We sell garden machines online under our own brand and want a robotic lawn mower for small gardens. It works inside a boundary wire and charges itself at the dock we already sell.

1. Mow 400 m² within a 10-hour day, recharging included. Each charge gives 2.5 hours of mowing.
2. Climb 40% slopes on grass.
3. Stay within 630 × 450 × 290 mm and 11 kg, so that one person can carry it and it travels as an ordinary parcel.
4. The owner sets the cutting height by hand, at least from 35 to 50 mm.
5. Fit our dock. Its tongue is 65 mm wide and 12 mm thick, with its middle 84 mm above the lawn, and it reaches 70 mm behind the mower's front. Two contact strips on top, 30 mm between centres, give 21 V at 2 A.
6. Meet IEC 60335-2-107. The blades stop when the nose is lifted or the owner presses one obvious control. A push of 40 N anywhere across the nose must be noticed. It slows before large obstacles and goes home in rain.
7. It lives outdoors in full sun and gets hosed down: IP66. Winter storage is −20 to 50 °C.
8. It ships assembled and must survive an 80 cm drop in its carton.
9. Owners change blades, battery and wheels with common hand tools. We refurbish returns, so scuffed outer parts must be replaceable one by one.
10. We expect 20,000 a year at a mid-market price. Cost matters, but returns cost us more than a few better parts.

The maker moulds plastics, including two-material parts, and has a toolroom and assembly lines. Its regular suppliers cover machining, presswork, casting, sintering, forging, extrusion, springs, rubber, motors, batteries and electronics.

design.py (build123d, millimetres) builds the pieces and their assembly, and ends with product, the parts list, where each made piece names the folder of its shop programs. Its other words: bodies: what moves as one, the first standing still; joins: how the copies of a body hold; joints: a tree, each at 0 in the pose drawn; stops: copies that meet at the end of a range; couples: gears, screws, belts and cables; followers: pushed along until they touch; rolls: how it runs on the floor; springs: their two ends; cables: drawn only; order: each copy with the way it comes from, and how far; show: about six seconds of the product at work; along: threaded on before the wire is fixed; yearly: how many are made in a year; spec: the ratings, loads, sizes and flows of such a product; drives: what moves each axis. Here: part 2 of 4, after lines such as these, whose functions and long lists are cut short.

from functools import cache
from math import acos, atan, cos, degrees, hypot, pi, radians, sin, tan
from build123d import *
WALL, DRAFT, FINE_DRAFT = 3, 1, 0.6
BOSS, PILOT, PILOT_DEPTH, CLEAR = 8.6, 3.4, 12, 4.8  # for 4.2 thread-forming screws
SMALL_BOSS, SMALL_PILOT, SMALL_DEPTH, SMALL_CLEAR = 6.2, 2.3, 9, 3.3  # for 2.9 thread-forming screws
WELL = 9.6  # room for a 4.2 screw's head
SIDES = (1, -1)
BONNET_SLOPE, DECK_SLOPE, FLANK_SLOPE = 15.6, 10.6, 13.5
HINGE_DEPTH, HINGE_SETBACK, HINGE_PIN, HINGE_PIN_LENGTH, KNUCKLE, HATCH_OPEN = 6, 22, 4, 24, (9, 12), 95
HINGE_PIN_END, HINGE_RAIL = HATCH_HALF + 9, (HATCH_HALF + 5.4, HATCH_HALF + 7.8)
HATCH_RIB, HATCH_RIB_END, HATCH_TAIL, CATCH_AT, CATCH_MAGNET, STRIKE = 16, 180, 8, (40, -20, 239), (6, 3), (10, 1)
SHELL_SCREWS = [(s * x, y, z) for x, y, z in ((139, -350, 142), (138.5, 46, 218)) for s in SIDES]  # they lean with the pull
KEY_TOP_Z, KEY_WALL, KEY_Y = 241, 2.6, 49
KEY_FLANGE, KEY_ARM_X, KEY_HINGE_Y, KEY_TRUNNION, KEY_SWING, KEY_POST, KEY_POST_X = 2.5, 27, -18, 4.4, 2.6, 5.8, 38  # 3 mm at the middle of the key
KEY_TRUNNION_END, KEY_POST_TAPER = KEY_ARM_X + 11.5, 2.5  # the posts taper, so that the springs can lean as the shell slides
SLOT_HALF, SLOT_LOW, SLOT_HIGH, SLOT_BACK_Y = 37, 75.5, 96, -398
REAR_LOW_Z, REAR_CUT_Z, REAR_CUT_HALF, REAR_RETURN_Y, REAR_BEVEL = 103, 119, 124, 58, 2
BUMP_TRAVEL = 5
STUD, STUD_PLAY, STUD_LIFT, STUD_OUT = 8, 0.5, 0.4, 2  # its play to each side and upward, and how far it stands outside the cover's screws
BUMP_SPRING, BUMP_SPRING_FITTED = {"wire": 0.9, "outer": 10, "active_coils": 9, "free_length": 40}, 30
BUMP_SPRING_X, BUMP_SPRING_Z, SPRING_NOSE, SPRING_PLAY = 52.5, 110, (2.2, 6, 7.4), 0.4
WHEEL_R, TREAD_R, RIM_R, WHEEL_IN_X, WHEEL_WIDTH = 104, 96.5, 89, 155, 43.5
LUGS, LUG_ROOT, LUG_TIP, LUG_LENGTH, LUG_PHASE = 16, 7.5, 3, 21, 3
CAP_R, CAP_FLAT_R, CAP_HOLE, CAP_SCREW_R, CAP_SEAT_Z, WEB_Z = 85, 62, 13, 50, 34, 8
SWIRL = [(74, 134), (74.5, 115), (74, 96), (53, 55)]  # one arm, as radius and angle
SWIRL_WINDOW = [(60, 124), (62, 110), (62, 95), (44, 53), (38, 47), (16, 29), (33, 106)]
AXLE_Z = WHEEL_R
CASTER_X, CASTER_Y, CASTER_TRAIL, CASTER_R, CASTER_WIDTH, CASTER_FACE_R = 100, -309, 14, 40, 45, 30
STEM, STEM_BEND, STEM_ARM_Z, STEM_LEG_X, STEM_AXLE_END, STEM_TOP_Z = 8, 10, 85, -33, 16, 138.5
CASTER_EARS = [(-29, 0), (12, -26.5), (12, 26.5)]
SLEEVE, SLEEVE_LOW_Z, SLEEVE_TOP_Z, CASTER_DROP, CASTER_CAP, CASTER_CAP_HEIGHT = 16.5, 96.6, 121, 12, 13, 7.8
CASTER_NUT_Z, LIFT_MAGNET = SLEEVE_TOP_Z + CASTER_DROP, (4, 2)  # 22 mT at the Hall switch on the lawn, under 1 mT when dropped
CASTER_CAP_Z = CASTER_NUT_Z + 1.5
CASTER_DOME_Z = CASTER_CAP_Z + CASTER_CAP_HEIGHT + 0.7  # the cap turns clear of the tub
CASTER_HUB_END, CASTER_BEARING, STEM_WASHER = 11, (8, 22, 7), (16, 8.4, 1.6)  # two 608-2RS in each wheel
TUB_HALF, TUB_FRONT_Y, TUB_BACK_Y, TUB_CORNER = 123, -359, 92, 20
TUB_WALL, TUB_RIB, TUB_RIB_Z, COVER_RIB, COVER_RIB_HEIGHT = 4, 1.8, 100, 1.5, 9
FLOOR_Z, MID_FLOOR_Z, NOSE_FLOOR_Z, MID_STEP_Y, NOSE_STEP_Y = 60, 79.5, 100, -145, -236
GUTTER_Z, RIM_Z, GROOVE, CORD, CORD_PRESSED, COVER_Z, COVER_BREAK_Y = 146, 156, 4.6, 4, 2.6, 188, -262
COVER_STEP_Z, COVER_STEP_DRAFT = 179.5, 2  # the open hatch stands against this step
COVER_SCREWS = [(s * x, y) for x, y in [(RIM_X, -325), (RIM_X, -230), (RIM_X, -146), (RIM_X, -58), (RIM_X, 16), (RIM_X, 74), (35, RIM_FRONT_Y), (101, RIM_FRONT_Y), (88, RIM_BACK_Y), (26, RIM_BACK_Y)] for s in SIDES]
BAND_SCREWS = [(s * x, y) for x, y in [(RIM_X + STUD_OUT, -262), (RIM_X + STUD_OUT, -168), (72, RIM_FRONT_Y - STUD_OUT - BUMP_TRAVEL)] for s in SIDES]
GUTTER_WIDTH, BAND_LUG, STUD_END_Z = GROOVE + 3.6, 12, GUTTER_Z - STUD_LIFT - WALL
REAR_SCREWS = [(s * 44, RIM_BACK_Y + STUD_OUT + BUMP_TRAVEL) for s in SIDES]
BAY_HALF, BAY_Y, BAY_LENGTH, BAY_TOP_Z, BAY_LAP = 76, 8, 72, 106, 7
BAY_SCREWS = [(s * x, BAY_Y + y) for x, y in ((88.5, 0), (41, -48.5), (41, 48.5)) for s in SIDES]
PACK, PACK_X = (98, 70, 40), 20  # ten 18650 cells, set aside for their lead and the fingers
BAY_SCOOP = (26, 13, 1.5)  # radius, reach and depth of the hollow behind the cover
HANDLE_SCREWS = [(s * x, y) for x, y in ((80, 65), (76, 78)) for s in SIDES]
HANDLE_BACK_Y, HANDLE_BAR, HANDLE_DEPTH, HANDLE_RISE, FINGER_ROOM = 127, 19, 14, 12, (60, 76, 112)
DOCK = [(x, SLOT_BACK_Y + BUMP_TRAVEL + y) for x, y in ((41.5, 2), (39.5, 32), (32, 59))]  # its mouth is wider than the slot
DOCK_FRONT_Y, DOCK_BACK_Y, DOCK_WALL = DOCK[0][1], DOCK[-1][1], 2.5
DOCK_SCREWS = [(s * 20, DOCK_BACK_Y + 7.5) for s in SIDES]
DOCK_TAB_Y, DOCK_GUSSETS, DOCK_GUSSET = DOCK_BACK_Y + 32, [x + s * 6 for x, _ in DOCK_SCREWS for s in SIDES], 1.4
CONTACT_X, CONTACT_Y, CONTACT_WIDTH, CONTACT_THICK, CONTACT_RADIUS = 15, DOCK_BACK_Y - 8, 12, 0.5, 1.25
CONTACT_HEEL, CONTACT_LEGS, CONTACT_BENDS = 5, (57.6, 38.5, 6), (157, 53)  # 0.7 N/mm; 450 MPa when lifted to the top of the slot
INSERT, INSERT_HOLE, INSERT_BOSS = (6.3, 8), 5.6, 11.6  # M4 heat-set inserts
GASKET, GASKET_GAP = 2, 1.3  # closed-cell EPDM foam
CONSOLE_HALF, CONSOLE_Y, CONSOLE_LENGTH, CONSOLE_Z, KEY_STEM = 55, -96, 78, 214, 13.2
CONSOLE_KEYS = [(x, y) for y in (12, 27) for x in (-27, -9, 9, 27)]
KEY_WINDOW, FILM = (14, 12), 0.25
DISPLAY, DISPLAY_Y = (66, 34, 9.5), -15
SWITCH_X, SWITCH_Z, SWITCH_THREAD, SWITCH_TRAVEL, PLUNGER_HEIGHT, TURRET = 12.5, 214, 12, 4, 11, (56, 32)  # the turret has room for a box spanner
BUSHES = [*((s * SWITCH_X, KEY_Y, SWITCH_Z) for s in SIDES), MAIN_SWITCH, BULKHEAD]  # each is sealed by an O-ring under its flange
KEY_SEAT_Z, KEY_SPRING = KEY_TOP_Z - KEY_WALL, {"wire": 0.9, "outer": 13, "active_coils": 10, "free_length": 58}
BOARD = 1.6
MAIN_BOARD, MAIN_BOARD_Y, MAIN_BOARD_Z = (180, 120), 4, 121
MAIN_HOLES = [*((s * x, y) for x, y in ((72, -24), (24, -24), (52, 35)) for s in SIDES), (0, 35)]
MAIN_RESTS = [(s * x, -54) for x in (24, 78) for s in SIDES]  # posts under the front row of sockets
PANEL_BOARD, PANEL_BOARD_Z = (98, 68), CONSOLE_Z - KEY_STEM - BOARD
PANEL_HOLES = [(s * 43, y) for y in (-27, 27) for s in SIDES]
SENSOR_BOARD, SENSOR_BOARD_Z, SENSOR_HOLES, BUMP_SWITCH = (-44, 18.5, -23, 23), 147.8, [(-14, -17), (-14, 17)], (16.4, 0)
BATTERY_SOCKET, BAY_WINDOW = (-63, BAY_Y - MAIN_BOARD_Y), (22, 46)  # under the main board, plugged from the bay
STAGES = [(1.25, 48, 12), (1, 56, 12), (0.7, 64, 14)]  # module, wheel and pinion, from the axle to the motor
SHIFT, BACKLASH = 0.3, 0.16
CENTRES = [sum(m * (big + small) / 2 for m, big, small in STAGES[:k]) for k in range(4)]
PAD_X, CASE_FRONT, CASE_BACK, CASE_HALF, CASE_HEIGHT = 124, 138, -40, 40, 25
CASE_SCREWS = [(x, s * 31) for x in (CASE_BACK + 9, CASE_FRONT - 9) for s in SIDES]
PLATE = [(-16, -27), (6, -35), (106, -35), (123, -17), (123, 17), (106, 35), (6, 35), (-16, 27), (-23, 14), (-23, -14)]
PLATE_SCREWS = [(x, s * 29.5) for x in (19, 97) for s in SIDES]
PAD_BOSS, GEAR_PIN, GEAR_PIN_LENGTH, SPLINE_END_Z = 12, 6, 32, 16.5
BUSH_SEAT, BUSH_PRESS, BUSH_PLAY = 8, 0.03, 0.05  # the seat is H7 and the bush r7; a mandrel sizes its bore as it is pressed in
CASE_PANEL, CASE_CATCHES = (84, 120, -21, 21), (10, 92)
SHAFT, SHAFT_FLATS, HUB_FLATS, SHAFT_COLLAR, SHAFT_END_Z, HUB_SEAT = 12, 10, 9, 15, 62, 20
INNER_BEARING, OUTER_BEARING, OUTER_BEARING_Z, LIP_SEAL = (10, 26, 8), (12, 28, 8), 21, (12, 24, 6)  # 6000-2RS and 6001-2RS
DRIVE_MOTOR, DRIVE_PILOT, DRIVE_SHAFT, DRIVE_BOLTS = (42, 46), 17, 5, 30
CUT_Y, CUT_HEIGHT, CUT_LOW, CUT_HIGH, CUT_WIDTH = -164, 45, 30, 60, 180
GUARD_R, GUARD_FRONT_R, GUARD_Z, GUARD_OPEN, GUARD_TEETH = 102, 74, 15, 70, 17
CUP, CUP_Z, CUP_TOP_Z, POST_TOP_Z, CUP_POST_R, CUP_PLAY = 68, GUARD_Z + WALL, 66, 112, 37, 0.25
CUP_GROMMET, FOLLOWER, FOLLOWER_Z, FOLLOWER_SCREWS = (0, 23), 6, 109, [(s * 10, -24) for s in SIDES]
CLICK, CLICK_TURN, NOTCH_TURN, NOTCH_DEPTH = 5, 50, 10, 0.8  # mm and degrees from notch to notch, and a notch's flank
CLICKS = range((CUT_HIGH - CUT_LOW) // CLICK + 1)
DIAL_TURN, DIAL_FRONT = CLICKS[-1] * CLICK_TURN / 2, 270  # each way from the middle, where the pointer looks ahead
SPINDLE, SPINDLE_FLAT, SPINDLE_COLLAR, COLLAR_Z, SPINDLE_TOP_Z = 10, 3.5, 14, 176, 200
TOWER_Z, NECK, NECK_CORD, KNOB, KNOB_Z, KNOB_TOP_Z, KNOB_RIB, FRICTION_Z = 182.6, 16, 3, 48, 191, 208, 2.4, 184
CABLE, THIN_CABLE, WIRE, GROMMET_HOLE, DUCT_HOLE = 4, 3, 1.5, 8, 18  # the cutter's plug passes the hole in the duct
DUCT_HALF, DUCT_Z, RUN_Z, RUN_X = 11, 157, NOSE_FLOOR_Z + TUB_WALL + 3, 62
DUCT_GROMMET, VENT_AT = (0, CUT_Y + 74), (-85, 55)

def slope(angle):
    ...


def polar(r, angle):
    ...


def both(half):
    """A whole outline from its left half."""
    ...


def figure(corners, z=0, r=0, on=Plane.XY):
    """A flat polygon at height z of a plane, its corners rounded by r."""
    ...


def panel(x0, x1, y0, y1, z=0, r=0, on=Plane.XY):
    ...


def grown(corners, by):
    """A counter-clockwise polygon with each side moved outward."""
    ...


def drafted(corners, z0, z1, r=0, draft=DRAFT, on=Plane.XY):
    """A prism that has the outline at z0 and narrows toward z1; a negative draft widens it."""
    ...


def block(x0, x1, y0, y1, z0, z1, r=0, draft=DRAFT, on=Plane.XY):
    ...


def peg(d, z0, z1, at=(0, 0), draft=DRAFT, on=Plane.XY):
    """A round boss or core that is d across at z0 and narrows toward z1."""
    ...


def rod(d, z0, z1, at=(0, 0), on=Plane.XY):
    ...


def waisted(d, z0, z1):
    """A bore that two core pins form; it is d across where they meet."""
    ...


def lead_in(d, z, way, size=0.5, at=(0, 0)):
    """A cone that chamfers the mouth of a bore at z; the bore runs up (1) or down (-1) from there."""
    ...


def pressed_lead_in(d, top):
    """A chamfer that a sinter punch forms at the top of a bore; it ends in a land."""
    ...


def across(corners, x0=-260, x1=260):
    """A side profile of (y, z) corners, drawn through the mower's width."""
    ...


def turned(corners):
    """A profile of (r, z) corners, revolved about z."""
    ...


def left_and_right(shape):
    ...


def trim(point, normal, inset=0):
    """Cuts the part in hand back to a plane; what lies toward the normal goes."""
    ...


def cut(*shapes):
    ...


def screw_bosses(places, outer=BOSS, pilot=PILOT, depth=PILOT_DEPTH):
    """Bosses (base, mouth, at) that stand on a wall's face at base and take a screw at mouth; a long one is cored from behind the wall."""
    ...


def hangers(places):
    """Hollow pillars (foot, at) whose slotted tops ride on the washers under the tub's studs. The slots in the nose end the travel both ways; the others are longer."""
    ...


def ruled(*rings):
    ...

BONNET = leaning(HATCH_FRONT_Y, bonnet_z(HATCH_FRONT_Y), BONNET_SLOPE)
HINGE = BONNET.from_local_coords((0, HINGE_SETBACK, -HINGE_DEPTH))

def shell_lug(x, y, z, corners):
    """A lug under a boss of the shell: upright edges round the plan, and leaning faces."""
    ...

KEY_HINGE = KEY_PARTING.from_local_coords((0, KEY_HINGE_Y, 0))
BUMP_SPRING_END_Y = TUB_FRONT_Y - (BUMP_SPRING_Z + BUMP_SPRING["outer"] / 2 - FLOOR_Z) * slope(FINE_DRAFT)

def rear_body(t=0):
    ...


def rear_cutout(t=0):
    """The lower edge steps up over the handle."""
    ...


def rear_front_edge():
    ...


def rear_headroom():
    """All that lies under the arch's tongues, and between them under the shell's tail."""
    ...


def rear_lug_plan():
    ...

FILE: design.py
def rear_lug():
    """It reaches forward from the side on a gusset, under a boss of the shell."""
    z = SHELL_SCREWS[2][2]
    gusset = drafted(grown(rear_lug_plan(), 0.5), z - 48, z + 0.5, 3, FINE_DRAFT) & rear_body(WALL / 2)
    return shell_lug(*SHELL_SCREWS[2], rear_lug_plan()) + (gusset - rear_front_edge())


def rear_hangers():
    return [(REAR_CUT_Z + 1, at) for at in REAR_SCREWS]


@cache
def make_rear_panel():
    with BuildPart() as ledge:
        add(rear_cutout(WALL) & rear_body(WALL / 2))
        trim((0, TUB_BACK_Y + 3, REAR_CUT_Z), (0, -1, slope(DRAFT)))
    with BuildPart() as part:
        add(rear_body())
        cut(rear_body(WALL), rear_front_edge())
        add(ledge.part)
        cut(rear_cutout())
        add(rear_headroom(), mode=Mode.INTERSECT)
        hangers(rear_hangers())
        add(left_and_right(rear_lug()))
        cut(*(rod(CLEAR + 0.6, z - 6, z + 2, (x, y + 0.3)) for x, y, z in SHELL_SCREWS[2:]))
    return part.part


# ---------------------------------------------------------------- drive wheels: z points outward from the inner face

def double_d(d, flats, z0, z1, draft=0):
    return peg(d, z0, z1, draft=draft) & block(-flats / 2, flats / 2, -d, d, z0, z1, draft=draft)


def cap_screws():
    return [polar(CAP_SCREW_R, 36 + 72 * k) for k in range(5)]


def rim_profile():
    """Where the tyre is bonded to the rim."""
    return [(RIM_R + 0.25, 0), (RIM_R - 0.25, WHEEL_WIDTH)]


def cap_screw_wells():
    return [peg(6.6, CAP_SEAT_Z - WALL, WEB_Z - 1, at, -FINE_DRAFT) for at in cap_screws()]


def wheel_inside():
    """All that opens toward the inner face, up to the middle of the walls."""
    top = CAP_SEAT_Z - WALL / 2
    return rod(2 * RIM_R - 3, 0, WEB_Z + WALL / 2).fuse(rod(SHAFT + 4, WEB_Z, top), *(rod(9, WEB_Z, top, at) for at in cap_screws()))


@cache
def make_wheel():
    """Its web closes the inner face; hub, ribs and pillars lie under the cover."""
    top, floor = WEB_Z + WALL, CAP_SEAT_Z - WALL
    with BuildPart() as part:
        add(turned([*rim_profile(), (CAP_R + 0.9, WHEEL_WIDTH), (CAP_R + 0.5, top), (0, top), (0, WEB_Z), (RIM_R - 3.2, WEB_Z), (RIM_R - 3, 0)]))
        add([peg(20, CAP_SEAT_Z, top - 1, draft=-FINE_DRAFT), *(peg(11, CAP_SEAT_Z, top - 1, at, -FINE_DRAFT) for at in cap_screws())])
        with PolarLocations(0, 10, start_angle=18):
            add(block(9, RIM_R - 2, -0.9, 0.9, CAP_SEAT_Z, top - 1, 0, -FINE_DRAFT))
        cut(double_d(SHAFT + 0.12, HUB_FLATS + 0.2, floor - HUB_SEAT, floor), rod(5.5, floor, CAP_SEAT_Z))
        cut(rod(SHAFT + 1.4, WEB_Z, floor - HUB_SEAT), lead_in(SHAFT, floor - HUB_SEAT, 1, 0.7))
        cut(*cap_screw_wells(), *(rod(SMALL_CLEAR, floor, CAP_SEAT_Z, at) for at in cap_screws()))
    return part.part


def tread_rows():
    """Each lug's angle, its outer end and its inner end along the axle."""
    return [(LUG_PHASE + (k + half) * 360 / LUGS, end, end + way * LUG_LENGTH) for k in range(LUGS) for half, end, way in ((0, WHEEL_WIDTH, -1), (0.5, 0, 1))]


@cache
def make_tyre():
    middle, lean = WHEEL_WIDTH / 2, WHEEL_WIDTH / 2 * slope(DRAFT)
    tip = (WHEEL_R ** 2 - (LUG_TIP / 2) ** 2) ** 0.5
    lug = [(TREAD_R - 1.5, -LUG_ROOT / 2), (tip, -LUG_TIP / 2), (tip, LUG_TIP / 2), (TREAD_R - 1.5, LUG_ROOT / 2)]
    with BuildPart() as part:
        add(turned([*reversed(rim_profile()), (TREAD_R - lean, 0), (TREAD_R, middle), (TREAD_R - lean, WHEEL_WIDTH)]))
        add([drafted(lug, inner, outer, 0, FINE_DRAFT).rotate(Axis.Z, angle) for angle, outer, inner in tread_rows()])
    return part.part


def cap_body(t=0):
    """The wheel cover's flat middle and coned ring, t below their face."""
    face, seat = WHEEL_WIDTH + 1 - t, CAP_SEAT_Z
    return turned([(0, seat), (CAP_R - max(t, 0), seat), (CAP_R - 0.2 - max(t, 0), face - 3.5), (CAP_FLAT_R, face), (0, face)])


@cache
def make_wheel_cover():
    seat, relief = CAP_SEAT_Z, 1.5
    windows = [[polar(r, a + 180 - 72 * k) for r, a in SWIRL_WINDOW[::-1]] for k in range(5)]
    with BuildSketch(Plane.XY.offset(WHEEL_WIDTH - 2.5)) as swirl:
        with BuildLine():
            for k in range(5):
                arm = [polar(r, a + 180 - 72 * k) for r, a in SWIRL]
                ThreePointArc(*arm[:3])
                Polyline(arm[2], arm[3], polar(SWIRL[0][0], SWIRL[0][1] + 180 - 72 * (k + 1)))
        make_face()
    with BuildPart() as part:
        add(cap_body())
        add(extrude(swirl.sketch, amount=6, dir=(0, 0, 1), mode=Mode.PRIVATE) & cap_body(-relief))
        cut(cap_body(2.4), *(drafted(grown(window, -0.8), WHEEL_WIDTH + 1, WHEEL_WIDTH + 1.5 + relief, 0, -30) for window in windows))  # the windows' edges are bevelled
        add(peg(CAP_HOLE + 4, seat + 2, WHEEL_WIDTH, draft=-DRAFT))
        cut(peg(CAP_HOLE, seat, WHEEL_WIDTH + 3, draft=-0.5))
        screw_bosses([(WHEEL_WIDTH - 1.4, seat, at) for at in cap_screws()], SMALL_BOSS, SMALL_PILOT, 8)
    return part.part


@cache
def make_wheel_plug():
    with BuildPart() as part:
        add(turned([(0, 2.4), (CAP_HOLE / 2 - 1.3, 2.4), (CAP_HOLE / 2 - 1.2, 0), (CAP_HOLE / 2 - 0.2, 0), (CAP_HOLE / 2 + 0.3, 0.8), (CAP_HOLE / 2 + 0.27, 3.8), (0, 3.8)]))
    return part.part


# ---------------------------------------------------------------- wheel gearbox

def gear_face(module, teeth, shift, z, phase=0, play=0):
    """Involute teeth of 20 degrees; one stands at the angle phase. With play, a hole that they pass."""
    pitch = module * teeth / 2
    base, tip, root = pitch * cos(radians(20)), pitch + module * (1 + shift) + play, pitch - module * (1.25 - shift) + play

    def half_angle(r):
        roll = acos(min(base / r, 1))
        return degrees((module * (pi / 2 + 2 * shift * slope(20)) - BACKLASH / 2 + 2 * play) / (2 * pitch) + slope(20) - radians(20) - tan(roll) + roll)

    start, edges = max(base, root), []
    radii = [start, (start + tip) / 2, tip]
    for k in range(teeth):
        angle = phase + 360 * k / teeth
        flanks = [[(*polar(r, angle + s * half_angle(r)), z) for r in radii] for s in (-1, 1)]
        feet = [(*polar(root, angle + a), z) for a in (-half_angle(start), half_angle(start), 360 / teeth - half_angle(start))]
        edges += [Edge.make_three_point_arc(*flank) for flank in flanks] + [Edge.make_line(flanks[0][2], flanks[1][2]), Edge.make_line(*feet[1:])]
        if root < start - 0.01:
            edges += [Edge.make_line(foot, flank[0]) for foot, flank in zip(feet, flanks)]
    return Face(Wire(edges))


def teeth(stage, wheel, z0, z1):
    """The wheel or the pinion of a stage, turned to mesh along x."""
    module, big, small = STAGES[stage]
    face = gear_face(module, big, -SHIFT, z0) if wheel else gear_face(module, small, SHIFT, z0, 180 + 180 / small)
    return Solid.extrude(face, (0, 0, z1 - z0))


def output_bore(z0, z1):
    return double_d(SHAFT + 0.06, SHAFT_FLATS + 0.18, z0, z1)


@cache
def make_output_gear():
    with BuildPart() as part:
        add(teeth(0, True, 1.15, 11))
        cut(turned([(11.5, 11), (12, 9.5), (24, 9.5), (24.5, 11)]), turned([(7.3, 1.15), (7.7, 2), (24, 2), (24.5, 1.15)]))
        cut(output_bore(0, 12), pressed_lead_in(SHAFT, 11))
    return part.part


@cache
def make_second_pinion(stock=0):
    """With stock, as it is sintered; the bore for the bush is ground after hardening."""
    with BuildPart() as part:
        add(teeth(0, False, 3, SPLINE_END_Z))
        cut(rod(BUSH_SEAT - 2 * stock, 0, 20), pressed_lead_in(BUSH_SEAT - 0.2, SPLINE_END_Z))
    return part.part


def spline_face(z):
    """The second gear sits on the teeth of its pinion, and stops on their end; the play is for hardening and the retaining compound."""
    module, _, count = STAGES[0]
    return gear_face(module, count, SHIFT, z, 180 + 180 / count, 0.05)


@cache
def make_second_gear():
    with BuildPart() as part:
        add(teeth(1, True, 12, 18))
        extrude(spline_face(12), amount=SPLINE_END_Z - 12, dir=(0, 0, 1), mode=Mode.SUBTRACT)
        cut(rod(BUSH_SEAT + 0.4, 12, 18))
        cut(turned([(12, 12), (12.4, 12.6), (22.6, 12.6), (23, 12)]), turned([(12, 18), (12.4, 17.4), (22.6, 17.4), (23, 18)]))
    return part.part


@cache
def make_first_gear():
    with BuildPart() as part:
        add([teeth(2, True, 3.5, 9.5), peg(11, 3.5, 0.8), peg(15.2, 9.5, 10.8, draft=5), teeth(1, False, 10.8, 18.2)])
        cut(turned([(5.5, 3.5), (5.6, 6.7), (18.5, 6.7), (18.6, 3.5)]), waisted(GEAR_PIN + 0.08, 0.8, 18.2))
    return part.part


def d_shaft(d, flat, z0, z1, draft=0):
    """A round with one flat, which lies at that distance from the axis."""
    return peg(d, z0, z1, draft=draft) & block(-d, flat, -d, d, z0, z1, draft=draft)


def pinion_bore(z0, z1):
    """The flat drives; the play is for the retaining compound."""
    return d_shaft(DRIVE_SHAFT + 0.07, DRIVE_SHAFT / 2 - 0.47, z0, z1)


def pinion_blank():
    """Its outer end is chamfered, to find the teeth of the first gear."""
    module, _, count = STAGES[2]
    tip = module * (count / 2 + 1 + SHIFT)
    return [(tip - 1, 10), (tip, 9.4), (tip, 3)]


@cache
def make_motor_pinion():
    (r0, top), (r1, z1), (_, low) = pinion_blank()
    with BuildPart() as part:
        add(teeth(2, False, low, top))
        cut(turned([(r0, top), (2 * r1 - r0, 2 * z1 - top), (2 * r1 - r0, top)]))
        cut(pinion_bore(2, 11))
    return part.part


SHAFT_STEPS = {"inner end": -7, "gear": 1, "collar": 11, "journal": OUTER_BEARING_Z, "flats": SHAFT_END_Z - HUB_SEAT - 0.5, "end": SHAFT_END_Z}
SHAFT_THREAD, SHAFT_DRILL = 14, 18


def shaft_profile():
    z, r, c = SHAFT_STEPS, SHAFT / 2, 0.5
    journal = INNER_BEARING[0] / 2
    return [(journal - c, z["inner end"]), (journal, z["inner end"] + c), (journal, z["gear"]), (r - c, z["gear"]), (r, z["gear"] + c), (r, z["collar"]),
            (SHAFT_COLLAR / 2, z["collar"]), (SHAFT_COLLAR / 2, z["journal"]), (r, z["journal"]), (r, z["end"] - c), (r - c, z["end"])]


@cache
def make_wheel_shaft():
    z = SHAFT_STEPS
    with BuildPart() as part:
        add(turned([(0, z["inner end"]), *shaft_profile(), (0, z["end"])]))
        for flats, z0, z1 in ((SHAFT_FLATS, z["gear"], z["collar"]), (HUB_FLATS, z["flats"], z["end"])):
            cut(*left_and_right(block(flats / 2 + 0.01, 10, -10, 10, z0, z1, draft=0)))
        cut(rod(5, z["end"] - SHAFT_THREAD, z["end"]), rod(4.2, z["end"] - SHAFT_DRILL, z["end"]))
    return part.part


def motor_bolts(circle, x=0):
    return [(x + a, b) for a, b in (polar(circle / 2, 45 + 90 * k) for k in range(4))]


def case_body(t=0):
    return block(CASE_BACK + t, CASE_FRONT - t, t - CASE_HALF, CASE_HALF - t, GASKET_GAP, CASE_HEIGHT - t, 9 - t)


def bearing_seat(d, mouth, floor, stock):
    """Its profile from the lead-in to the shoulder; with stock, as it is moulded before it is bored."""
    way, r = 1 if floor > mouth else -1, d / 2 - 0.02
    return [(0, mouth), (r + 0.5, mouth), (r - stock, mouth + way * (0.5 + stock)), (r - 1.5 * stock, floor)]


@cache
def make_gear_case(stock=0):
    (_, seat, width), (_, seal, seal_width), floor = OUTER_BEARING, LIP_SEAL, CASE_HEIGHT - WALL
    shoulder = OUTER_BEARING_Z + width
    with BuildPart() as part:
        add(case_body())
        cut(case_body(WALL))
        for at in CASE_SCREWS:  # a socket over the tub's boss, and a well for the screw's head
            add(peg(14.6, GASKET_GAP, floor + 1, at, -0.5) & case_body(WALL / 2))
            cut(peg(BOSS + 1.2, 0, PAD_BOSS, at, FINE_DRAFT), rod(CLEAR, PAD_BOSS, PAD_BOSS + WALL, at), peg(WELL - 0.6, PAD_BOSS + WALL, CASE_HEIGHT, at, -DRAFT))
        add(turned([(0, OUTER_BEARING_Z), (seat / 2 + 3, OUTER_BEARING_Z), (seat / 2 + 3.1, floor + 1), (seat / 2 + 3, shoulder + 1), (seal / 2 + 3, shoulder + 3), (seal / 2 + 2.8, shoulder + 2 + seal_width), (0, shoulder + 2 + seal_width)]))
        cut(turned([*bearing_seat(seat, OUTER_BEARING_Z, shoulder, stock), (10.5, shoulder), (10.5, shoulder + 2),
                    (seal / 2 - 0.03, shoulder + 2), (seal / 2 - 0.03, shoulder + 1.5 + seal_width), (seal / 2 + 0.5, shoulder + 2 + seal_width), (0, shoulder + 2 + seal_width)]))
        for x in CENTRES[1:3]:  # seats of the gear pins
            add([peg(11, 18.5, floor + 1, (x, 0), -DRAFT), peg(11.4, floor + 1, CASE_HEIGHT + 3.5, (x, 0))])
            cut(rod(GEAR_PIN - 0.06, 18, GEAR_PIN_LENGTH - 6, (x, 0)), lead_in(GEAR_PIN, 18.5, 1, 0.4, (x, 0)))
        cut(block(*CASE_PANEL, CASE_HEIGHT - 1, CASE_HEIGHT, 6, -10), peg(7, CASE_HEIGHT - 1, CASE_HEIGHT, (CASE_SCREWS[-1][0], 0), -10))
        for x, s in ((x + dx, s) for x in CASE_CATCHES for dx in (-3, 3) for s in SIDES):  # pairs of ribs on its long sides
            add(block(x - 0.9, x + 0.9, s * (CASE_HALF - 0.2) - 1.2, s * (CASE_HALF - 0.2) + 1.2, GASKET_GAP, CASE_HEIGHT / 2))
        for at in PLATE_SCREWS:
            add(peg(SMALL_BOSS, 0, floor + 1, at, -0.5))
            cut(peg(SMALL_PILOT + 0.1, 0, SMALL_DEPTH + 2, at, 0.5), peg(2.6, SMALL_DEPTH + 4, CASE_HEIGHT, at, -DRAFT))
    return part.part

@cache
def make_motor_plate(stock=0):
    _, seat, width = INNER_BEARING
    low = SHAFT_STEPS["gear"] - width
    with BuildPart() as part:
        add(drafted(PLATE, 0, -WALL, 4))
        add(peg(seat + 6, 0, low - 2.5))
        cut(turned([*bearing_seat(seat, 0, low, stock), (9.5, low), (9.5, low - 2.5), (0, low - 2.5)]))
        for x, thrust, slot in zip(CENTRES[1:3], (2.6, 0.4), (0, 0.5)):  # seats of the gear pins, each with a face for its gear to run on
            add([peg(11, -1, -8.5, (x, 0)), peg(10, -1, thrust, (x, 0))])
            with BuildSketch(Plane((x, 0, thrust))):
                SlotCenterToCenter(slot, GEAR_PIN + 0.06) if slot else Circle(GEAR_PIN / 2 + 0.03)
            extrude(amount=-6.3 - thrust, mode=Mode.SUBTRACT)
            cut(lead_in(GEAR_PIN, thrust, -1, 0.8, (x, 0)))
        cut(rod(DRIVE_PILOT + 0.1, -WALL, 0, (CENTRES[3], 0)))
        cut(*(rod(3.4, -WALL, 0, at) for at in motor_bolts(DRIVE_BOLTS, CENTRES[3]) + PLATE_SCREWS))
    return part.part


def case_gasket_face():
    with BuildSketch() as face:
        add(panel(CASE_BACK, CASE_FRONT, -CASE_HALF, CASE_HALF, 0, 9))
        add(figure(grown(PLATE, 1.2), 0, 5), mode=Mode.SUBTRACT)
        Circle(STAGES[0][0] * (STAGES[0][1] / 2 + 2), mode=Mode.SUBTRACT)  # clear of the output gear's teeth
        with Locations(*CASE_SCREWS):
            Circle(BOSS / 2 + 0.4, mode=Mode.SUBTRACT)
    return face.sketch


@cache
def make_case_gasket():
    with BuildPart() as part:
        extrude(case_gasket_face(), amount=GASKET, dir=(0, 0, 1))
    return part.part


# ---------------------------------------------------------------- casters: the swivel is the z axis, the lawn is z = 0

def stem_corners():
    return [(0, 0, STEM_TOP_Z), (0, 0, STEM_ARM_Z), (STEM_LEG_X, CASTER_TRAIL, STEM_ARM_Z), (STEM_LEG_X, CASTER_TRAIL, CASTER_R), (STEM_AXLE_END, CASTER_TRAIL, CASTER_R)]


@cache
def make_caster_stem():
    with BuildPart() as part:
        with BuildLine() as path:
            FilletPolyline(*stem_corners(), radius=STEM_BEND)
        with BuildSketch(Plane.XY.offset(STEM_TOP_Z)):
            Circle(STEM / 2)
        sweep(path=path.line)
        chamfer([f.outer_wire().edge() for f in part.faces().filter_by(GeomType.PLANE)], 0.5)
    return part.part


@cache
def make_caster_housing():
    with BuildPart() as part:
        add(drafted(grown(CASTER_EARS, 6), NOSE_FLOOR_Z, NOSE_FLOOR_Z - WALL, 6))
        add([peg(SLEEVE, NOSE_FLOOR_Z, SLEEVE_TOP_Z, draft=FINE_DRAFT), peg(SLEEVE, NOSE_FLOOR_Z - 1, SLEEVE_LOW_Z)])
        cut(waisted(STEM + 0.15, SLEEVE_LOW_Z, SLEEVE_TOP_Z), *(rod(CLEAR, NOSE_FLOOR_Z - WALL, NOSE_FLOOR_Z, at) for at in CASTER_EARS))
    return part.part


@cache
def make_magnet_cap():
    low, top = CASTER_CAP_Z, CASTER_CAP_Z + CASTER_CAP_HEIGHT
    with BuildPart() as part:
        add(peg(CASTER_CAP, low, top))
        cut(rod(STEM + 0.12, low, STEM_TOP_Z), rod(LIFT_MAGNET[0] + 0.12, top - LIFT_MAGNET[1], top))
    return part.part


def caster_bowl(t=0):
    """Half of the barrel, from the seam to its flat face."""
    half = CASTER_WIDTH / 2
    with BuildPart() as part:
        with BuildSketch(Plane.XZ):
            with BuildLine():
                TangentArc((CASTER_R - t, 0), (CASTER_FACE_R - t * 0.45, half - t), tangent=polar(1, 92))
                Polyline((CASTER_FACE_R - t * 0.45, half - t), (0, half - t), (0, 0), (CASTER_R - t, 0))
            make_face()
        revolve(axis=Axis.Z)
    return part.part


def caster_rim_line():
    half = CASTER_WIDTH / 2
    return turned([(CASTER_FACE_R - 2.4, half), (CASTER_FACE_R - 2.2, half - 0.6), (CASTER_FACE_R - 1.2, half - 0.6), (CASTER_FACE_R - 1, half)])


def caster_bearings():
    """Where each begins along the hub."""
    return CASTER_WIDTH / 2 - CASTER_BEARING[2], -CASTER_HUB_END


@cache
def make_caster_wheel():
    """The half that carries the hub; z points from the seam to its face."""
    half, (_, seat, width) = CASTER_WIDTH / 2, CASTER_BEARING
    outer, inner = caster_bearings()
    with BuildPart() as part:
        add(caster_bowl())
        cut(caster_bowl(WALL))
        add(turned([(CASTER_R - WALL, 0), (CASTER_R - WALL + 0.05, -2.5), (CASTER_R - 1.6, -2.5), (CASTER_R - 1.55, 0)]))  # tongue
        add(peg(seat + 5, inner, half - 1, draft=-FINE_DRAFT))
        with PolarLocations(0, 6):
            add(block(seat / 2, CASTER_R, -0.9, 0.9, 1, half, 0, -FINE_DRAFT) & caster_bowl(WALL / 2))
        for floor, mouth in ((outer, half), (inner + width, inner)):  # each seat has draft, and grips its bearing by eight crush ribs
            cut(peg(seat + 0.3, floor, mouth, draft=-DRAFT), peg(seat - 2, (outer + inner + width) / 2, floor, draft=-DRAFT))
            with PolarLocations(seat / 2 + 0.66, 8):
                add(rod(1.4, floor, mouth + (floor - mouth) / width))
        cut(caster_rim_line(), *(drafted([(16, -3.5), (25.5, -5.5), (25.5, 5.5), (16, 3.5)], half - 1.2, half, 1.5, -10).rotate(Axis.Z, 30 + 120 * k) for k in range(3)))
    return part.part


@cache
def make_caster_cover():
    with BuildPart() as part:
        add(caster_bowl())
        cut(caster_bowl(WALL), peg(2 * CASTER_R - 3.05, 0, 2.7), caster_rim_line())
    return part.part


# ---------------------------------------------------------------- chassis

def drive_frame(side):
    """Where a gearbox lies: z outward from the tub's side, x forward."""
    return Plane((side * PAD_X, 0, AXLE_Z), x_dir=(0, -1, 0), z_dir=(side, 0, 0))


def caster_frame(side):
    return Location((side * CASTER_X, CASTER_Y, 0), (0, 0, 90 - side * 90))


def on_caster(side, at):
    return side * (CASTER_X + at[0]), CASTER_Y + side * at[1]


def tub_prism(out, z0, z1, draft):
    """The tub's plan, grown by out at z0."""
    return block(-TUB_HALF - out, TUB_HALF + out, TUB_FRONT_Y - out, TUB_BACK_Y + out, z0, z1, TUB_CORNER + out, draft)


def cup_posts():
    return [polar(CUP_POST_R, 30 + 120 * k) for k in range(3)]


def tower(t=0):
    """The shaft in which the motor cup slides, with a channel for each of its posts and a duct for its lead."""
    foot, top, play = CUT_HIGH + CUP_Z, TOWER_Z - WALL + t, 2 * (CUP_PLAY + t)
    lobes = [peg(BOSS + 2 + play, foot, top, draft=FINE_DRAFT, on=Plane((x, CUT_Y + y, 0), x_dir=(-x, -y, 0), z_dir=(0, 0, 1))) for x, y in cup_posts()]
    duct = block(-DUCT_HALF - t, DUCT_HALF + t, CUT_Y + 10, DUCT_GROMMET[1] + DUCT_HALF + t, foot, DUCT_Z + t, 4 + t, FINE_DRAFT)
    return peg(CUP + play, foot, top, (0, CUT_Y), FINE_DRAFT).fuse(*lobes, duct)


def battery_bay(t=0):
    return block(-BAY_HALF - t, BAY_HALF + t, BAY_Y - BAY_LENGTH / 2 - t, BAY_Y + BAY_LENGTH / 2 + t, FLOOR_Z - 1, BAY_TOP_Z + t, 6 + t)


@cache
def tub_body(t=0):
    """The tub, solid, less all that is let into it from below; round the cutter and the casters' stems its wall is thinner."""
    (half, y, z), thin = FINGER_ROOM, t * WALL / TUB_WALL
    with BuildPart() as part:
        add(tub_prism(t * (slope(FINE_DRAFT) - 1), FLOOR_Z + t, COVER_Z + 5 if t else GUTTER_Z + 1, -FINE_DRAFT))
        add(rod(2 * GUARD_R - 20, GUTTER_Z, TOWER_Z + 1, (0, CUT_Y)))
        cut(block(-200, 200, -400, NOSE_STEP_Y + t, NOSE_FLOOR_Z + t, 50, 0, -8), block(-200, 200, -400, MID_STEP_Y + thin, MID_FLOOR_Z + thin, 50, 0, -8))
        cut(peg(2 * (GUARD_R + 3 + thin), MID_FLOOR_Z + thin, 50, (0, CUT_Y), -2), battery_bay(t), block(-half - t, half + t, y - t, 130, z + t, 50, 6 + t, -2))
        cut(tower(thin), *(peg(SLEEVE + 0.15 + 2 * thin, NOSE_FLOOR_Z, CASTER_DOME_Z + thin, (s * CASTER_X, CASTER_Y), FINE_DRAFT) for s in SIDES))
    return part.part


def drive_window(side):
    return drafted(grown(PLATE, 0.35), -TUB_WALL - 2, 0.5, 4.35, -DRAFT, drive_frame(side))


def rim_holes():
    return [peg(PILOT + 0.15, RIM_Z, z, at, 0.5) for places, z in ((COVER_SCREWS, GUTTER_Z), (BAND_SCREWS + REAR_SCREWS, STUD_END_Z)) for at in places]


def tub_floor_screws():
    """Blind bosses for screws from below: where each stands, the level of the floor's underside there, and its depth."""
    casters = [on_caster(s, at) for s in SIDES for at in CASTER_EARS]
    return [(at, FLOOR_Z, PILOT_DEPTH) for at in BAY_SCREWS + HANDLE_SCREWS] + [(at, NOSE_FLOOR_Z, PILOT_DEPTH) for at in casters + DOCK_SCREWS]


def contact_seat():
    """A boss for the left contact's insert, which stands proud of it, and a rib each side of the contact's foot."""
    edges = [CONTACT_X + s * (CONTACT_WIDTH / 2 + 0.9) for s in SIDES]
    ribs = [block(x - 0.75, x + 0.75, TUB_FRONT_Y + 1.5, CONTACT_Y + CONTACT_HEEL - 0.5, NOSE_FLOOR_Z + 1, NOSE_FLOOR_Z - 1.5) for x in edges]
    return [peg(INSERT_BOSS, NOSE_FLOOR_Z + 2, NOSE_FLOOR_Z + INSERT[1] - 0.3, (CONTACT_X, CONTACT_Y)), *ribs]


def pack_stops():
    """Two ribs from the bay's end, and one from each of its long sides."""
    x0, x1, z = PACK_X - PACK[0] / 2 - 1, PACK_X + PACK[0] / 2 + 1, (FLOOR_Z + 14, BAY_TOP_Z + 1)
    runs = [(x1, BAY_HALF + 1, BAY_Y + s * 18 - 1, BAY_Y + s * 18 + 1) for s in SIDES] + [(x0 - 2, x0, *sorted(BAY_Y + s * (BAY_LENGTH / 2 + y) for y in (-6, 1))) for s in SIDES]
    return [block(*run, *z, 0, -0.5) for run in runs]


def bay_scoop():
    """A hollow in the floor, where a finger finds the edge of the battery's cover."""
    (r, reach, depth), edge = BAY_SCOOP, BAY_Y + BAY_LENGTH / 2 + BAY_LAP
    return peg(2 * r, FLOOR_Z, FLOOR_Z + depth, (0, edge + reach - r), 30) & block(-r, r, edge, edge + r, FLOOR_Z, FLOOR_Z + depth)


def tub_through_holes():
    window = block(*centred(BAY_WINDOW), 0, TUB_WALL, 3, 0, Plane((BATTERY_SOCKET[0], BAY_Y, BAY_TOP_Z)))
    inserts = [rod(INSERT_HOLE, NOSE_FLOOR_Z, NOSE_FLOOR_Z + INSERT[1], (s * CONTACT_X, CONTACT_Y)) for s in SIDES]
    return [window, *inserts, rod(DUCT_HOLE, DUCT_Z, DUCT_Z + TUB_WALL, DUCT_GROMMET), rod(SPINDLE + 0.25, TOWER_Z - WALL, COVER_Z, (0, CUT_Y)), lead_in(SPINDLE, TOWER_Z - WALL, 1, 0.9, (0, CUT_Y))]


def stud_lug(x, y):
    """It joins the rim with its whole width, and is cored from below. The screw clamps its washer on the stud's end, and leaves the hanger free."""
    out, way = max((abs(x) - TUB_HALF, (x, 0, 0)), (TUB_FRONT_Y - y, (0, -1, 0)), (y - TUB_BACK_Y, (0, 1, 0)))
    on, r, half = Plane((x, y, 0), x_dir=way, z_dir=(0, 0, 1)), STUD / 2 + 0.5, BAND_LUG / 2
    with BuildPart() as part:
        add([block(WALL - out, r, -half, half, GUTTER_Z, RIM_Z, 4, on=on), peg(STUD, STUD_END_Z, GUTTER_Z, (x, y), -FINE_DRAFT)])
        cut(block(GUTTER_WIDTH - 0.8 - out, 0.2 - r, WALL - half, half - WALL, GUTTER_Z, RIM_Z - WALL, 0.6, on=on))
    return part.part


def spring_ribs():
    """Three ribs down the tub's front seat the left spring's rear end: one on each side, and one above."""
    r, h = BUMP_SPRING["outer"] / 2 + SPRING_PLAY, TUB_RIB / 2
    ends = [(BUMP_SPRING_X, BUMP_SPRING_Z + r), *((BUMP_SPRING_X + s * (r + h), BUMP_SPRING_Z - 3) for s in SIDES)]
    return [block(x - h, x + h, BUMP_SPRING_END_Y - 3, TUB_FRONT_Y + 1, z, GUTTER_Z + 1, 0, -FINE_DRAFT) for x, z in ends]


def gutter():
    """The rim, with the groove for its seal and the bosses round it."""
    def outline(out, z):
        return panel(-TUB_HALF - out, TUB_HALF + out, TUB_FRONT_Y - out, TUB_BACK_Y + out, z, TUB_CORNER + out).outer_wire()

    with BuildPart() as part:
        add([ruled(outline(GUTTER_WIDTH, GUTTER_Z), outline(GROOVE + 3.4, RIM_Z)), *(peg(BOSS - 0.6, GUTTER_Z, RIM_Z, at) for at in COVER_SCREWS), *(stud_lug(*at) for at in BAND_SCREWS + REAR_SCREWS)])
        cut(tub_prism(GROOVE + 1, GUTTER_Z + WALL, RIM_Z, -DRAFT) - tub_prism(1, GUTTER_Z + WALL, RIM_Z - 3, DRAFT), *rim_holes())
    return part.part


def tub_ribs():
    """A bulkhead behind the motors, ribs from the cutter's tower to the nose and the battery's bay, and gussets on the sides."""
    def rib(x0, x1, y0, y1, top):
        return block(x0, x1, y0, y1, top, FLOOR_Z, 0, -FINE_DRAFT)

    h, wall_x, x = TUB_RIB / 2, TUB_HALF - TUB_WALL, cup_posts()[0][0]
    left = [rib(x - h, x + h, CUT_Y + 20, BAY_Y - BAY_LENGTH / 2, TUB_RIB_Z), rib(22 - h, 22 + h, NOSE_STEP_Y, CUT_Y - 24, TUB_RIB_Z), rib(20 - h, 20 + h, BAY_Y + BAY_LENGTH / 2, FINGER_ROOM[1], TUB_RIB_Z),
            rib(42 - h, 42 + h, TUB_FRONT_Y, NOSE_STEP_Y - 1, NOSE_FLOOR_Z + 11)]
    gusset = Solid.extrude(figure([(wall_x - 30, FLOOR_Z), (TUB_HALF, FLOOR_Z), (TUB_HALF, GUTTER_Z), (wall_x, GUTTER_Z)], -TUB_BACK_Y, on=Plane.XZ), (0, TUB_FRONT_Y - TUB_BACK_Y, 0))
    left += [rib(0, TUB_HALF, y - h, y + h, GUTTER_Z) & gusset for y in (-262, -215, 52)]
    ribs = [rib(8 - wall_x, wall_x - 8, -50 - h, -50 + h, TUB_RIB_Z), *(side for shape in left for side in left_and_right(shape))]
    return ribs[0].fuse(*ribs[1:]) & tub_body(WALL / 2)


@cache
def make_tub():
    seats = [drive_frame(s) for s in SIDES]
    ribs = [*pack_stops(), *(side for shape in contact_seat() + spring_ribs() for side in left_and_right(shape)), *(peg(3.6, MAIN_BOARD_Z, FLOOR_Z + 2, (x, MAIN_BOARD_Y + y), -FINE_DRAFT) for x, y in MAIN_RESTS)]
    fork = block(RUN_X - 7, RUN_X + 2.5, CUT_Y - 50, CUT_Y + 50, RUN_Z - CABLE / 2 - 0.1, RUN_Z + 10, 0, -DRAFT)  # it guides the leads from the nose
    ribs += left_and_right(block(CUP / 2 + 1, TUB_HALF - 1, CUT_Y - 9, CUT_Y - 7, RUN_Z + 6, MID_FLOOR_Z + 1, 0, -FINE_DRAFT) - fork)
    neck = peg(NECK + 0.1, TOWER_Z - 1, COVER_Z, (0, CUT_Y))  # for the height spindle and its O-ring
    with BuildPart() as part:
        add([tub_body(), *(block(CASE_BACK - 1, CASE_FRONT + 1, -CASE_HALF - 0.5, CASE_HALF + 0.5, 0, -2, 10, -2, seat) for seat in seats), gutter()])
        cut(tub_body(TUB_WALL), tower(), *(drive_window(s) for s in SIDES))
        add([tub_ribs(), *ribs, neck, *(peg(BOSS + 0.4, 0, PAD_BOSS, at, FINE_DRAFT, seat) for at in CASE_SCREWS for seat in seats), *(peg(BOSS, z + 2, z + depth + 2.5, at) for at, z, depth in tub_floor_screws())])
        cut(*(peg(PILOT + 0.1, PAD_BOSS, 0, at, 0.5, seat) for at in CASE_SCREWS for seat in seats), *(peg(PILOT + 0.1, z, z + depth, at, 0.5) for at, z, depth in tub_floor_screws()), *tub_through_holes(), bay_scoop())
        screw_bosses([(BAY_TOP_Z + TUB_WALL, MAIN_BOARD_Z, (x, MAIN_BOARD_Y + y)) for x, y in MAIN_HOLES] + [(NOSE_FLOOR_Z + TUB_WALL, SENSOR_BOARD_Z, on_caster(s, at)) for s in SIDES for at in SENSOR_HOLES], BOSS - 1, SMALL_PILOT)
    return part.part


@cache
def make_rim_seal():
    out, z = 1 + GROOVE / 2, GUTTER_Z + WALL + CORD / 2
    path = panel(-TUB_HALF - out, TUB_HALF + out, TUB_FRONT_Y - out, TUB_BACK_Y + out, z, TUB_CORNER + out).outer_wire()
    with BuildPart() as part:
        with BuildSketch(Plane(path @ 0, z_dir=path % 0)):
            Circle(CORD / 2)
        sweep(path=path)
    return part.part


def cover_step(t=0):
    """All that lies ahead of the step, where the hatch's front edge swings down."""
    tail = BONNET.from_local_coords((0, 0, -HATCH_TAIL)) - HINGE
    tail = HINGE + tail.rotate(Axis.X, HATCH_OPEN)
    foot, head = ((tail.Y + 0.02 + t + (z - tail.Z) * slope(COVER_STEP_DRAFT), z) for z in (COVER_STEP_Z - t, COVER_Z + 1))
    return across([(-400, foot[1]), foot, head, (-400, head[1])])


@cache
def cover_body(t=0):
    half, length = CONSOLE_HALF - t, CONSOLE_LENGTH / 2 - t
    with BuildPart() as part:
        add(tub_prism(1 - t, RIM_Z, COVER_Z - t, 3))
        trim((0, COVER_BREAK_Y, COVER_Z), (0, -slope(BONNET_SLOPE - 1), 1), t)
        cut(cover_step(t))
        add(block(-half, half, CONSOLE_Y - length, CONSOLE_Y + length, CONSOLE_Z - t, COVER_Z - 5, 6 - t, -2))
        add(block(*centred([size - 2 * t for size in TURRET]), -t, COVER_Z - 5 - SWITCH_Z, 8 - t, -2, Plane((0, KEY_Y, SWITCH_Z))))
    return part.part


def console_holes():
    keys = [block(*centred(KEY_WINDOW), -WALL, 0, 2, -DRAFT, Plane((x, CONSOLE_Y + y, CONSOLE_Z))) for x, y in CONSOLE_KEYS]
    w, h = DISPLAY[0] / 2 - 4, DISPLAY[1] / 2 - 4
    return [*keys, block(-w, w, CONSOLE_Y + DISPLAY_Y - h, CONSOLE_Y + DISPLAY_Y + h, CONSOLE_Z - WALL, CONSOLE_Z, 1.5, -DRAFT)]


def neck_bore():
    """It squeezes the O-ring on the tub's neck by a fifth, whatever the cover's height."""
    r, mouth = NECK / 2 + 0.8 * NECK_CORD, TOWER_Z + 0.4
    return turned([(0, mouth), (r + 0.6, mouth), (r, mouth + 0.6), (r - 0.03, COVER_Z - 1.6), (NECK / 2 + 0.5, COVER_Z - 1.6), (NECK / 2 + 0.5, COVER_Z), (0, COVER_Z)]).moved(Location((0, CUT_Y)))


def cover_holes():
    under = COVER_Z - WALL
    return [*console_holes(), neck_bore(), rod(5, under, COVER_Z, VENT_AT),
            *(rod(SWITCH_THREAD + wider, z - depth, z, (x, y)) for x, y, z in BUSHES for wider, depth in ((0.3, WALL), (4, 1.15))), *(rod(CLEAR, RIM_Z, RIM_Z + WALL, at) for at in COVER_SCREWS)]


def key_post_z():
    """The posts guide the key's springs, and the pressed key stops on their tops."""
    return KEY_SEAT_Z - (KEY_Y + KEY_POST / 2 - KEY_HINGE.Y) * slope(KEY_SWING)


def key_post_cores():
    return [peg(KEY_POST - 3.2, key_post_z() - 2.5, COVER_Z - WALL, (s * KEY_POST_X, KEY_Y), -KEY_POST_TAPER) for s in SIDES]


def key_bearing():
    """A long fork in which the key's left trunnion slides with the shell; the deck closes it."""
    x, z, r = KEY_ARM_X + 4.4, KEY_HINGE.Z, KEY_TRUNNION / 2 + 0.12
    y0, y1 = KEY_HINGE.Y - r - STUD_PLAY, KEY_HINGE.Y + r + STUD_PLAY + BUMP_TRAVEL
    with BuildPart() as part:
        add(block(x, x + 2.6, y0 - 2.5, y1 + 2.5, z + 1.2, COVER_Z - 1, 0, -FINE_DRAFT))
        cut(block(x - 1, x + 4, y0, y1, z - r, z + 2, 0, -10))
    return part.part


def dial_ticks():
    """One for each click; they lengthen with the cutting height."""
    r, on = KNOB / 2 + 1.5, Plane((0, CUT_Y, COVER_Z))
    return [block(r, r + 2.5 + k / 2, -0.5, 0.5, 0, -0.5, 0, 10, on.rotated((0, 0, DIAL_FRONT + DIAL_TURN - k * CLICK_TURN))) for k in CLICKS]


def dial_stop():
    """A curved wall inside the knob, which its rib meets at each end of the scale."""
    half, high = 180 - DIAL_TURN, KNOB_Z + 3 - COVER_Z
    apex = (KNOB_RIB / 2 - 0.05) / sin(radians(half))
    wedge = drafted([(0, apex), *((x, apex + y) for x, y in (polar(30, 90 - half), polar(30, 90 + half)))], 0, high)
    return (wedge & (peg(KNOB - 10, 0, high) - peg(KNOB - 16, 0, high, draft=-DRAFT))).moved(Location((0, CUT_Y, COVER_Z)))


def cover_ribs():
    """A grid under the cover's top, clear of the tower and the console."""
    h, lengthwise, step_y = COVER_RIB / 2, (-94, -64, 64, 94), HINGE.Y + 16
    front = [(x - h, x + h, TUB_FRONT_Y, step_y) for x in lengthwise] + [(-TUB_HALF, TUB_HALF, y - h, y + h) for y in (-275, -240)]
    rear = [(x - h, x + h, step_y - 1, TUB_BACK_Y) for x in lengthwise] + [(-TUB_HALF, TUB_HALF, y - h, y + h) for y in (-15, 25, 74)]
    rear += [(*sorted((s * 64, s * TUB_HALF)), y - h, y + h) for y in (-170, -120, -72) for s in SIDES]
    ribs = [block(*run, top - WALL - COVER_RIB_HEIGHT, COVER_Z, 0, -DRAFT) for runs, top in ((front, COVER_STEP_Z), (rear, COVER_Z)) for run in runs]
    return ribs[0].fuse(*ribs[1:]) & cover_body(WALL / 2)


@cache
def make_inner_cover():
    under, mid = COVER_Z - WALL, 1 + GROOVE / 2
    tongue = tub_prism(mid + 1.4, RIM_Z, GUTTER_Z + WALL + CORD_PRESSED, 2) - tub_prism(mid - 1.4, RIM_Z, GUTTER_Z, -2)  # it presses the rim seal
    key_posts = [peg(KEY_POST, key_post_z(), under + 1, (s * KEY_POST_X, KEY_Y), -KEY_POST_TAPER) for s in SIDES]
    rails = left_and_right(block(*HINGE_RAIL, HINGE.Y - 2, HINGE.Y + 2 + BUMP_TRAVEL, HINGE.Z - HINGE_PIN / 2 - 0.1, COVER_STEP_Z - 1, 0, -FINE_DRAFT))  # they close the hatch's bearings
    with BuildPart() as part:
        add([cover_body(), tub_prism(GROOVE + 3.4, RIM_Z, RIM_Z + WALL, DRAFT), *(peg(BOSS + 1, RIM_Z, RIM_Z + WALL, at) for at in COVER_SCREWS)])
        cut(cover_body(WALL))
        add([tongue, peg(NECK + 10, TOWER_Z + 0.4, under + 1, (0, CUT_Y), -DRAFT), cover_ribs(), *key_posts, *left_and_right(key_bearing()), *rails, dial_stop()])
        cut(*cover_holes(), *key_post_cores(), *dial_ticks())
        screw_bosses([(CONSOLE_Z - WALL, PANEL_BOARD_Z + BOARD, (x, CONSOLE_Y + y)) for x, y in PANEL_HOLES], SMALL_BOSS, SMALL_PILOT, SMALL_DEPTH + 1)
    return part.part


def keypad_face():
    return panel(2 - CONSOLE_HALF, CONSOLE_HALF - 2, 2 - CONSOLE_LENGTH / 2, CONSOLE_LENGTH / 2 - 2, 0, 4)


@cache
def make_keypad_film():
    with BuildPart() as part:
        extrude(keypad_face(), amount=FILM, dir=(0, 0, 1))
    return part.part


def bay_outline(out, z=0):
    return panel(-BAY_HALF - out, BAY_HALF + out, -BAY_LENGTH / 2 - out, BAY_LENGTH / 2 + out, z, 6 + out)


def bay_spigot(out, draft):
    return block(-BAY_HALF - out, BAY_HALF + out, -BAY_LENGTH / 2 - out, BAY_LENGTH / 2 + out, -GASKET_GAP, 2, 6 + out, draft)


@cache
def make_battery_cover():
    """Its origin lies in the floor's underside, in the middle of the bay."""
    ears, low = [(x, y - BAY_Y) for x, y in BAY_SCREWS], -GASKET_GAP - WALL
    with BuildPart() as part:
        extrude(bay_outline(BAY_LAP, -GASKET_GAP), amount=WALL, dir=(0, 0, -1))
        for x, y in ears:
            inward = Vector(-x, 0).normalized() if not y else Vector(0, -y).normalized()
            add([rod(10.4, -GASKET_GAP, low, (x, y)), rod(10.4, -GASKET_GAP, low, (x + 4 * inward.X, y + 4 * inward.Y)), peg(BOSS, -GASKET_GAP, 0, (x, y))])
            cut(rod(CLEAR, low, 0, (x, y)))
        add(bay_spigot(-0.3, DRAFT) - bay_spigot(-2.3, -DRAFT))  # it finds the bay and holds the gasket
        for y in (-24, 0, 24):  # ribs under the battery
            add(block(1.5 - BAY_HALF, BAY_HALF - 1.5, y - 0.9, y + 0.9, 2, -GASKET_GAP - 1, 0, -DRAFT))
    return part.part


def battery_gasket_face():
    return bay_outline(BAY_LAP) - bay_outline(-0.4)


@cache
def make_battery_gasket():
    with BuildPart() as part:
        extrude(battery_gasket_face(), amount=GASKET, dir=(0, 0, 1))
    return part.part


def battery_pad_face():
    return panel(6 - PACK[0] / 2, PACK[0] / 2 - 6, 6 - PACK[1] / 2, PACK[1] / 2 - 6, 0, 4)


@cache
def make_battery_pad():
    with BuildPart() as part:
        extrude(battery_pad_face(), amount=6, dir=(0, 0, 1))
    return part.part


def handle_top(down=0):
    """All that lies under the handle's top: level under the floor, rising behind the tub."""
    y = TUB_BACK_Y + 3
    return across([(40, FLOOR_Z - down), (y + down / 3, FLOOR_Z - down), (y + 16 + down / 3, FLOOR_Z + HANDLE_RISE - down), (200, FLOOR_Z + HANDLE_RISE - down), (200, 20), (40, 20)])


def handle_body(t=0):
    (x0, y0), (x1, y1), bar = HANDLE_SCREWS[0], HANDLE_SCREWS[2], HANDLE_BAR / 2
    outer = [(x0 + bar + 2.5, y0 - bar + 1), (x1 + bar - 13, HANDLE_BACK_Y - 4), (0, HANDLE_BACK_Y + 2)]
    inner = [(x0 - bar + 3, y0 - bar + 1), (x1 - bar - 8.5, HANDLE_BACK_Y - HANDLE_BAR - 3), (0, HANDLE_BACK_Y - HANDLE_BAR + 1)]
    plan = [*outer, *((-x, y) for x, y in outer[1::-1]), *((-x, y) for x, y in inner[:2]), *inner[::-1]]
    return drafted(grown(plan, -t), FLOOR_Z - HANDLE_DEPTH, FLOOR_Z + HANDLE_RISE + 1, 7.5 - t) & handle_top(t)

@cache
def make_handle():
    with BuildPart() as part:
        add(handle_body())
        cut(handle_body(WALL), handle_top(HANDLE_DEPTH + 4))
        for x in (-36, 0, 36):
            add(block(x - 1, x + 1, 100, 135, FLOOR_Z - 3, FLOOR_Z + HANDLE_RISE, 0, -FINE_DRAFT) & handle_body(WALL / 2))
        cut(*(rod(CLEAR, FLOOR_Z - WALL, FLOOR_Z, at) for at in HANDLE_SCREWS))
    return part.part


def dock_box(t=0):
    """The contact holder, solid; it is open above and ahead."""
    plan = both([(DOCK[0][0], DOCK_FRONT_Y - 20), *DOCK[1:]])
    return drafted(grown(plan, -t), NOSE_FLOOR_Z, SLOT_LOW - DOCK_WALL + t, 5 - t)


def dock_front():
    """All that lies ahead of the contact holder's mouth, which gives way to the band's ledge."""
    return across([(DOCK_FRONT_Y, 60), (DOCK_FRONT_Y, SLOT_LOW - DOCK_WALL), (DOCK_FRONT_Y + 1.5, SLOT_HIGH - 1), (DOCK_FRONT_Y + 12, NOSE_FLOOR_Z + 5), (-450, NOSE_FLOOR_Z + 5), (-450, 60)])


@cache
def make_contact_holder():
    ramp = across([(DOCK_FRONT_Y, SLOT_LOW - 1.2), (DOCK_FRONT_Y + 6, SLOT_LOW), (DOCK_FRONT_Y, SLOT_LOW)], -SLOT_HALF, SLOT_HALF)  # it leads the tongue onto the floor
    half, y, z = max(DOCK_GUSSETS) + 1.5, DOCK_BACK_Y - 1.5, NOSE_FLOOR_Z - 1
    side = across([(y, z), (y, SLOT_LOW), (DOCK_TAB_Y - 1, NOSE_FLOOR_Z - WALL), (DOCK_TAB_Y - 1, z)])
    with BuildPart() as part:
        add([dock_box(), block(-half, half, y, DOCK_TAB_Y, NOSE_FLOOR_Z, NOSE_FLOOR_Z - WALL, 0.8)])
        add([block(x - DOCK_GUSSET / 2, x + DOCK_GUSSET / 2, y, DOCK_TAB_Y, SLOT_LOW, z, 0, -0.5) & side for x in DOCK_GUSSETS])  # the band stops against the holder in a hard collision
        cut(dock_box(DOCK_WALL), dock_front(), ramp, *(rod(CLEAR, NOSE_FLOOR_Z - WALL, NOSE_FLOOR_Z, at) for at in DOCK_SCREWS))
    return part.part


@cache
def make_charging_contact():
    """A hairpin: it turns back above the slot, so that its leaf trails from the mouth, and the lifted tip stops on the tub's floor.
    Drawn as it lies on the press: the foot on z = 0 round its screw hole, running along x."""
    with BuildPart() as part:
        points, heading, r, t = [Vector(-CONTACT_HEEL, CONTACT_THICK / 2)], 0, CONTACT_RADIUS + CONTACT_THICK / 2, CONTACT_THICK
        for leg, bend in zip(CONTACT_LEGS, (*CONTACT_BENDS, 0)):
            points.append(points[-1] + Vector(*polar(leg, heading)))
            heading += bend
        with BuildLine(Plane.XZ) as path:
            FilletPolyline(*((p.X, p.Y) for p in points), radius=r)
        with BuildSketch(Plane.YZ.offset(points[0].X)):
            Rectangle(CONTACT_WIDTH, t, align=(Align.CENTER, Align.MIN))
        sweep(path=path.line)
        cut(rod(4.2, 0, t))
    return part.part


# ---------------------------------------------------------------- cutter: z = 0 is the underside of the blades

def cup_body(t=0):
    return peg(CUP - 2 * t, CUP_Z, CUP_TOP_Z - t, draft=FINE_DRAFT)


@cache
def make_motor_cup():
    (x, y), top = FOLLOWER_SCREWS[0], FOLLOWER_Z - FOLLOWER
    with BuildPart() as part:
        add([cup_body(), *(peg(BOSS + 2, CUP_Z, POST_TOP_Z, at, FINE_DRAFT) for at in cup_posts())])
        cut(cup_body(WALL), rod(GROMMET_HOLE, CUP_TOP_Z - WALL, CUP_TOP_Z, CUP_GROMMET))
        for at in cup_posts():  # the guide posts are cored from above, and take the guard's screws from below
            cut(peg(PILOT + 0.1, CUP_Z, CUP_Z + 38, at, 0.5), peg(5.6, POST_TOP_Z, CUP_Z + 41, at, 0.5))
        add([block(*run, top, CUP_TOP_Z - 1, 0, -FINE_DRAFT) for run in ((3 - x, x - 3, y - 0.9, y + 0.9), (-0.9, 0.9, 4 - CUP_POST_R, y))])  # webs that tie the follower's bosses to the front post
        screw_bosses([(CUP_TOP_Z, FOLLOWER_Z, at) for at in FOLLOWER_SCREWS])
    return part.part


def follower_slot():
    """It cores out the follower's arm."""
    return block(-1, 1, FOLLOWER_SCREWS[0][1] - 1, -SPINDLE / 2 - 4, FOLLOWER_Z - 0.8, FOLLOWER_Z + WALL, 0.9, -DRAFT)
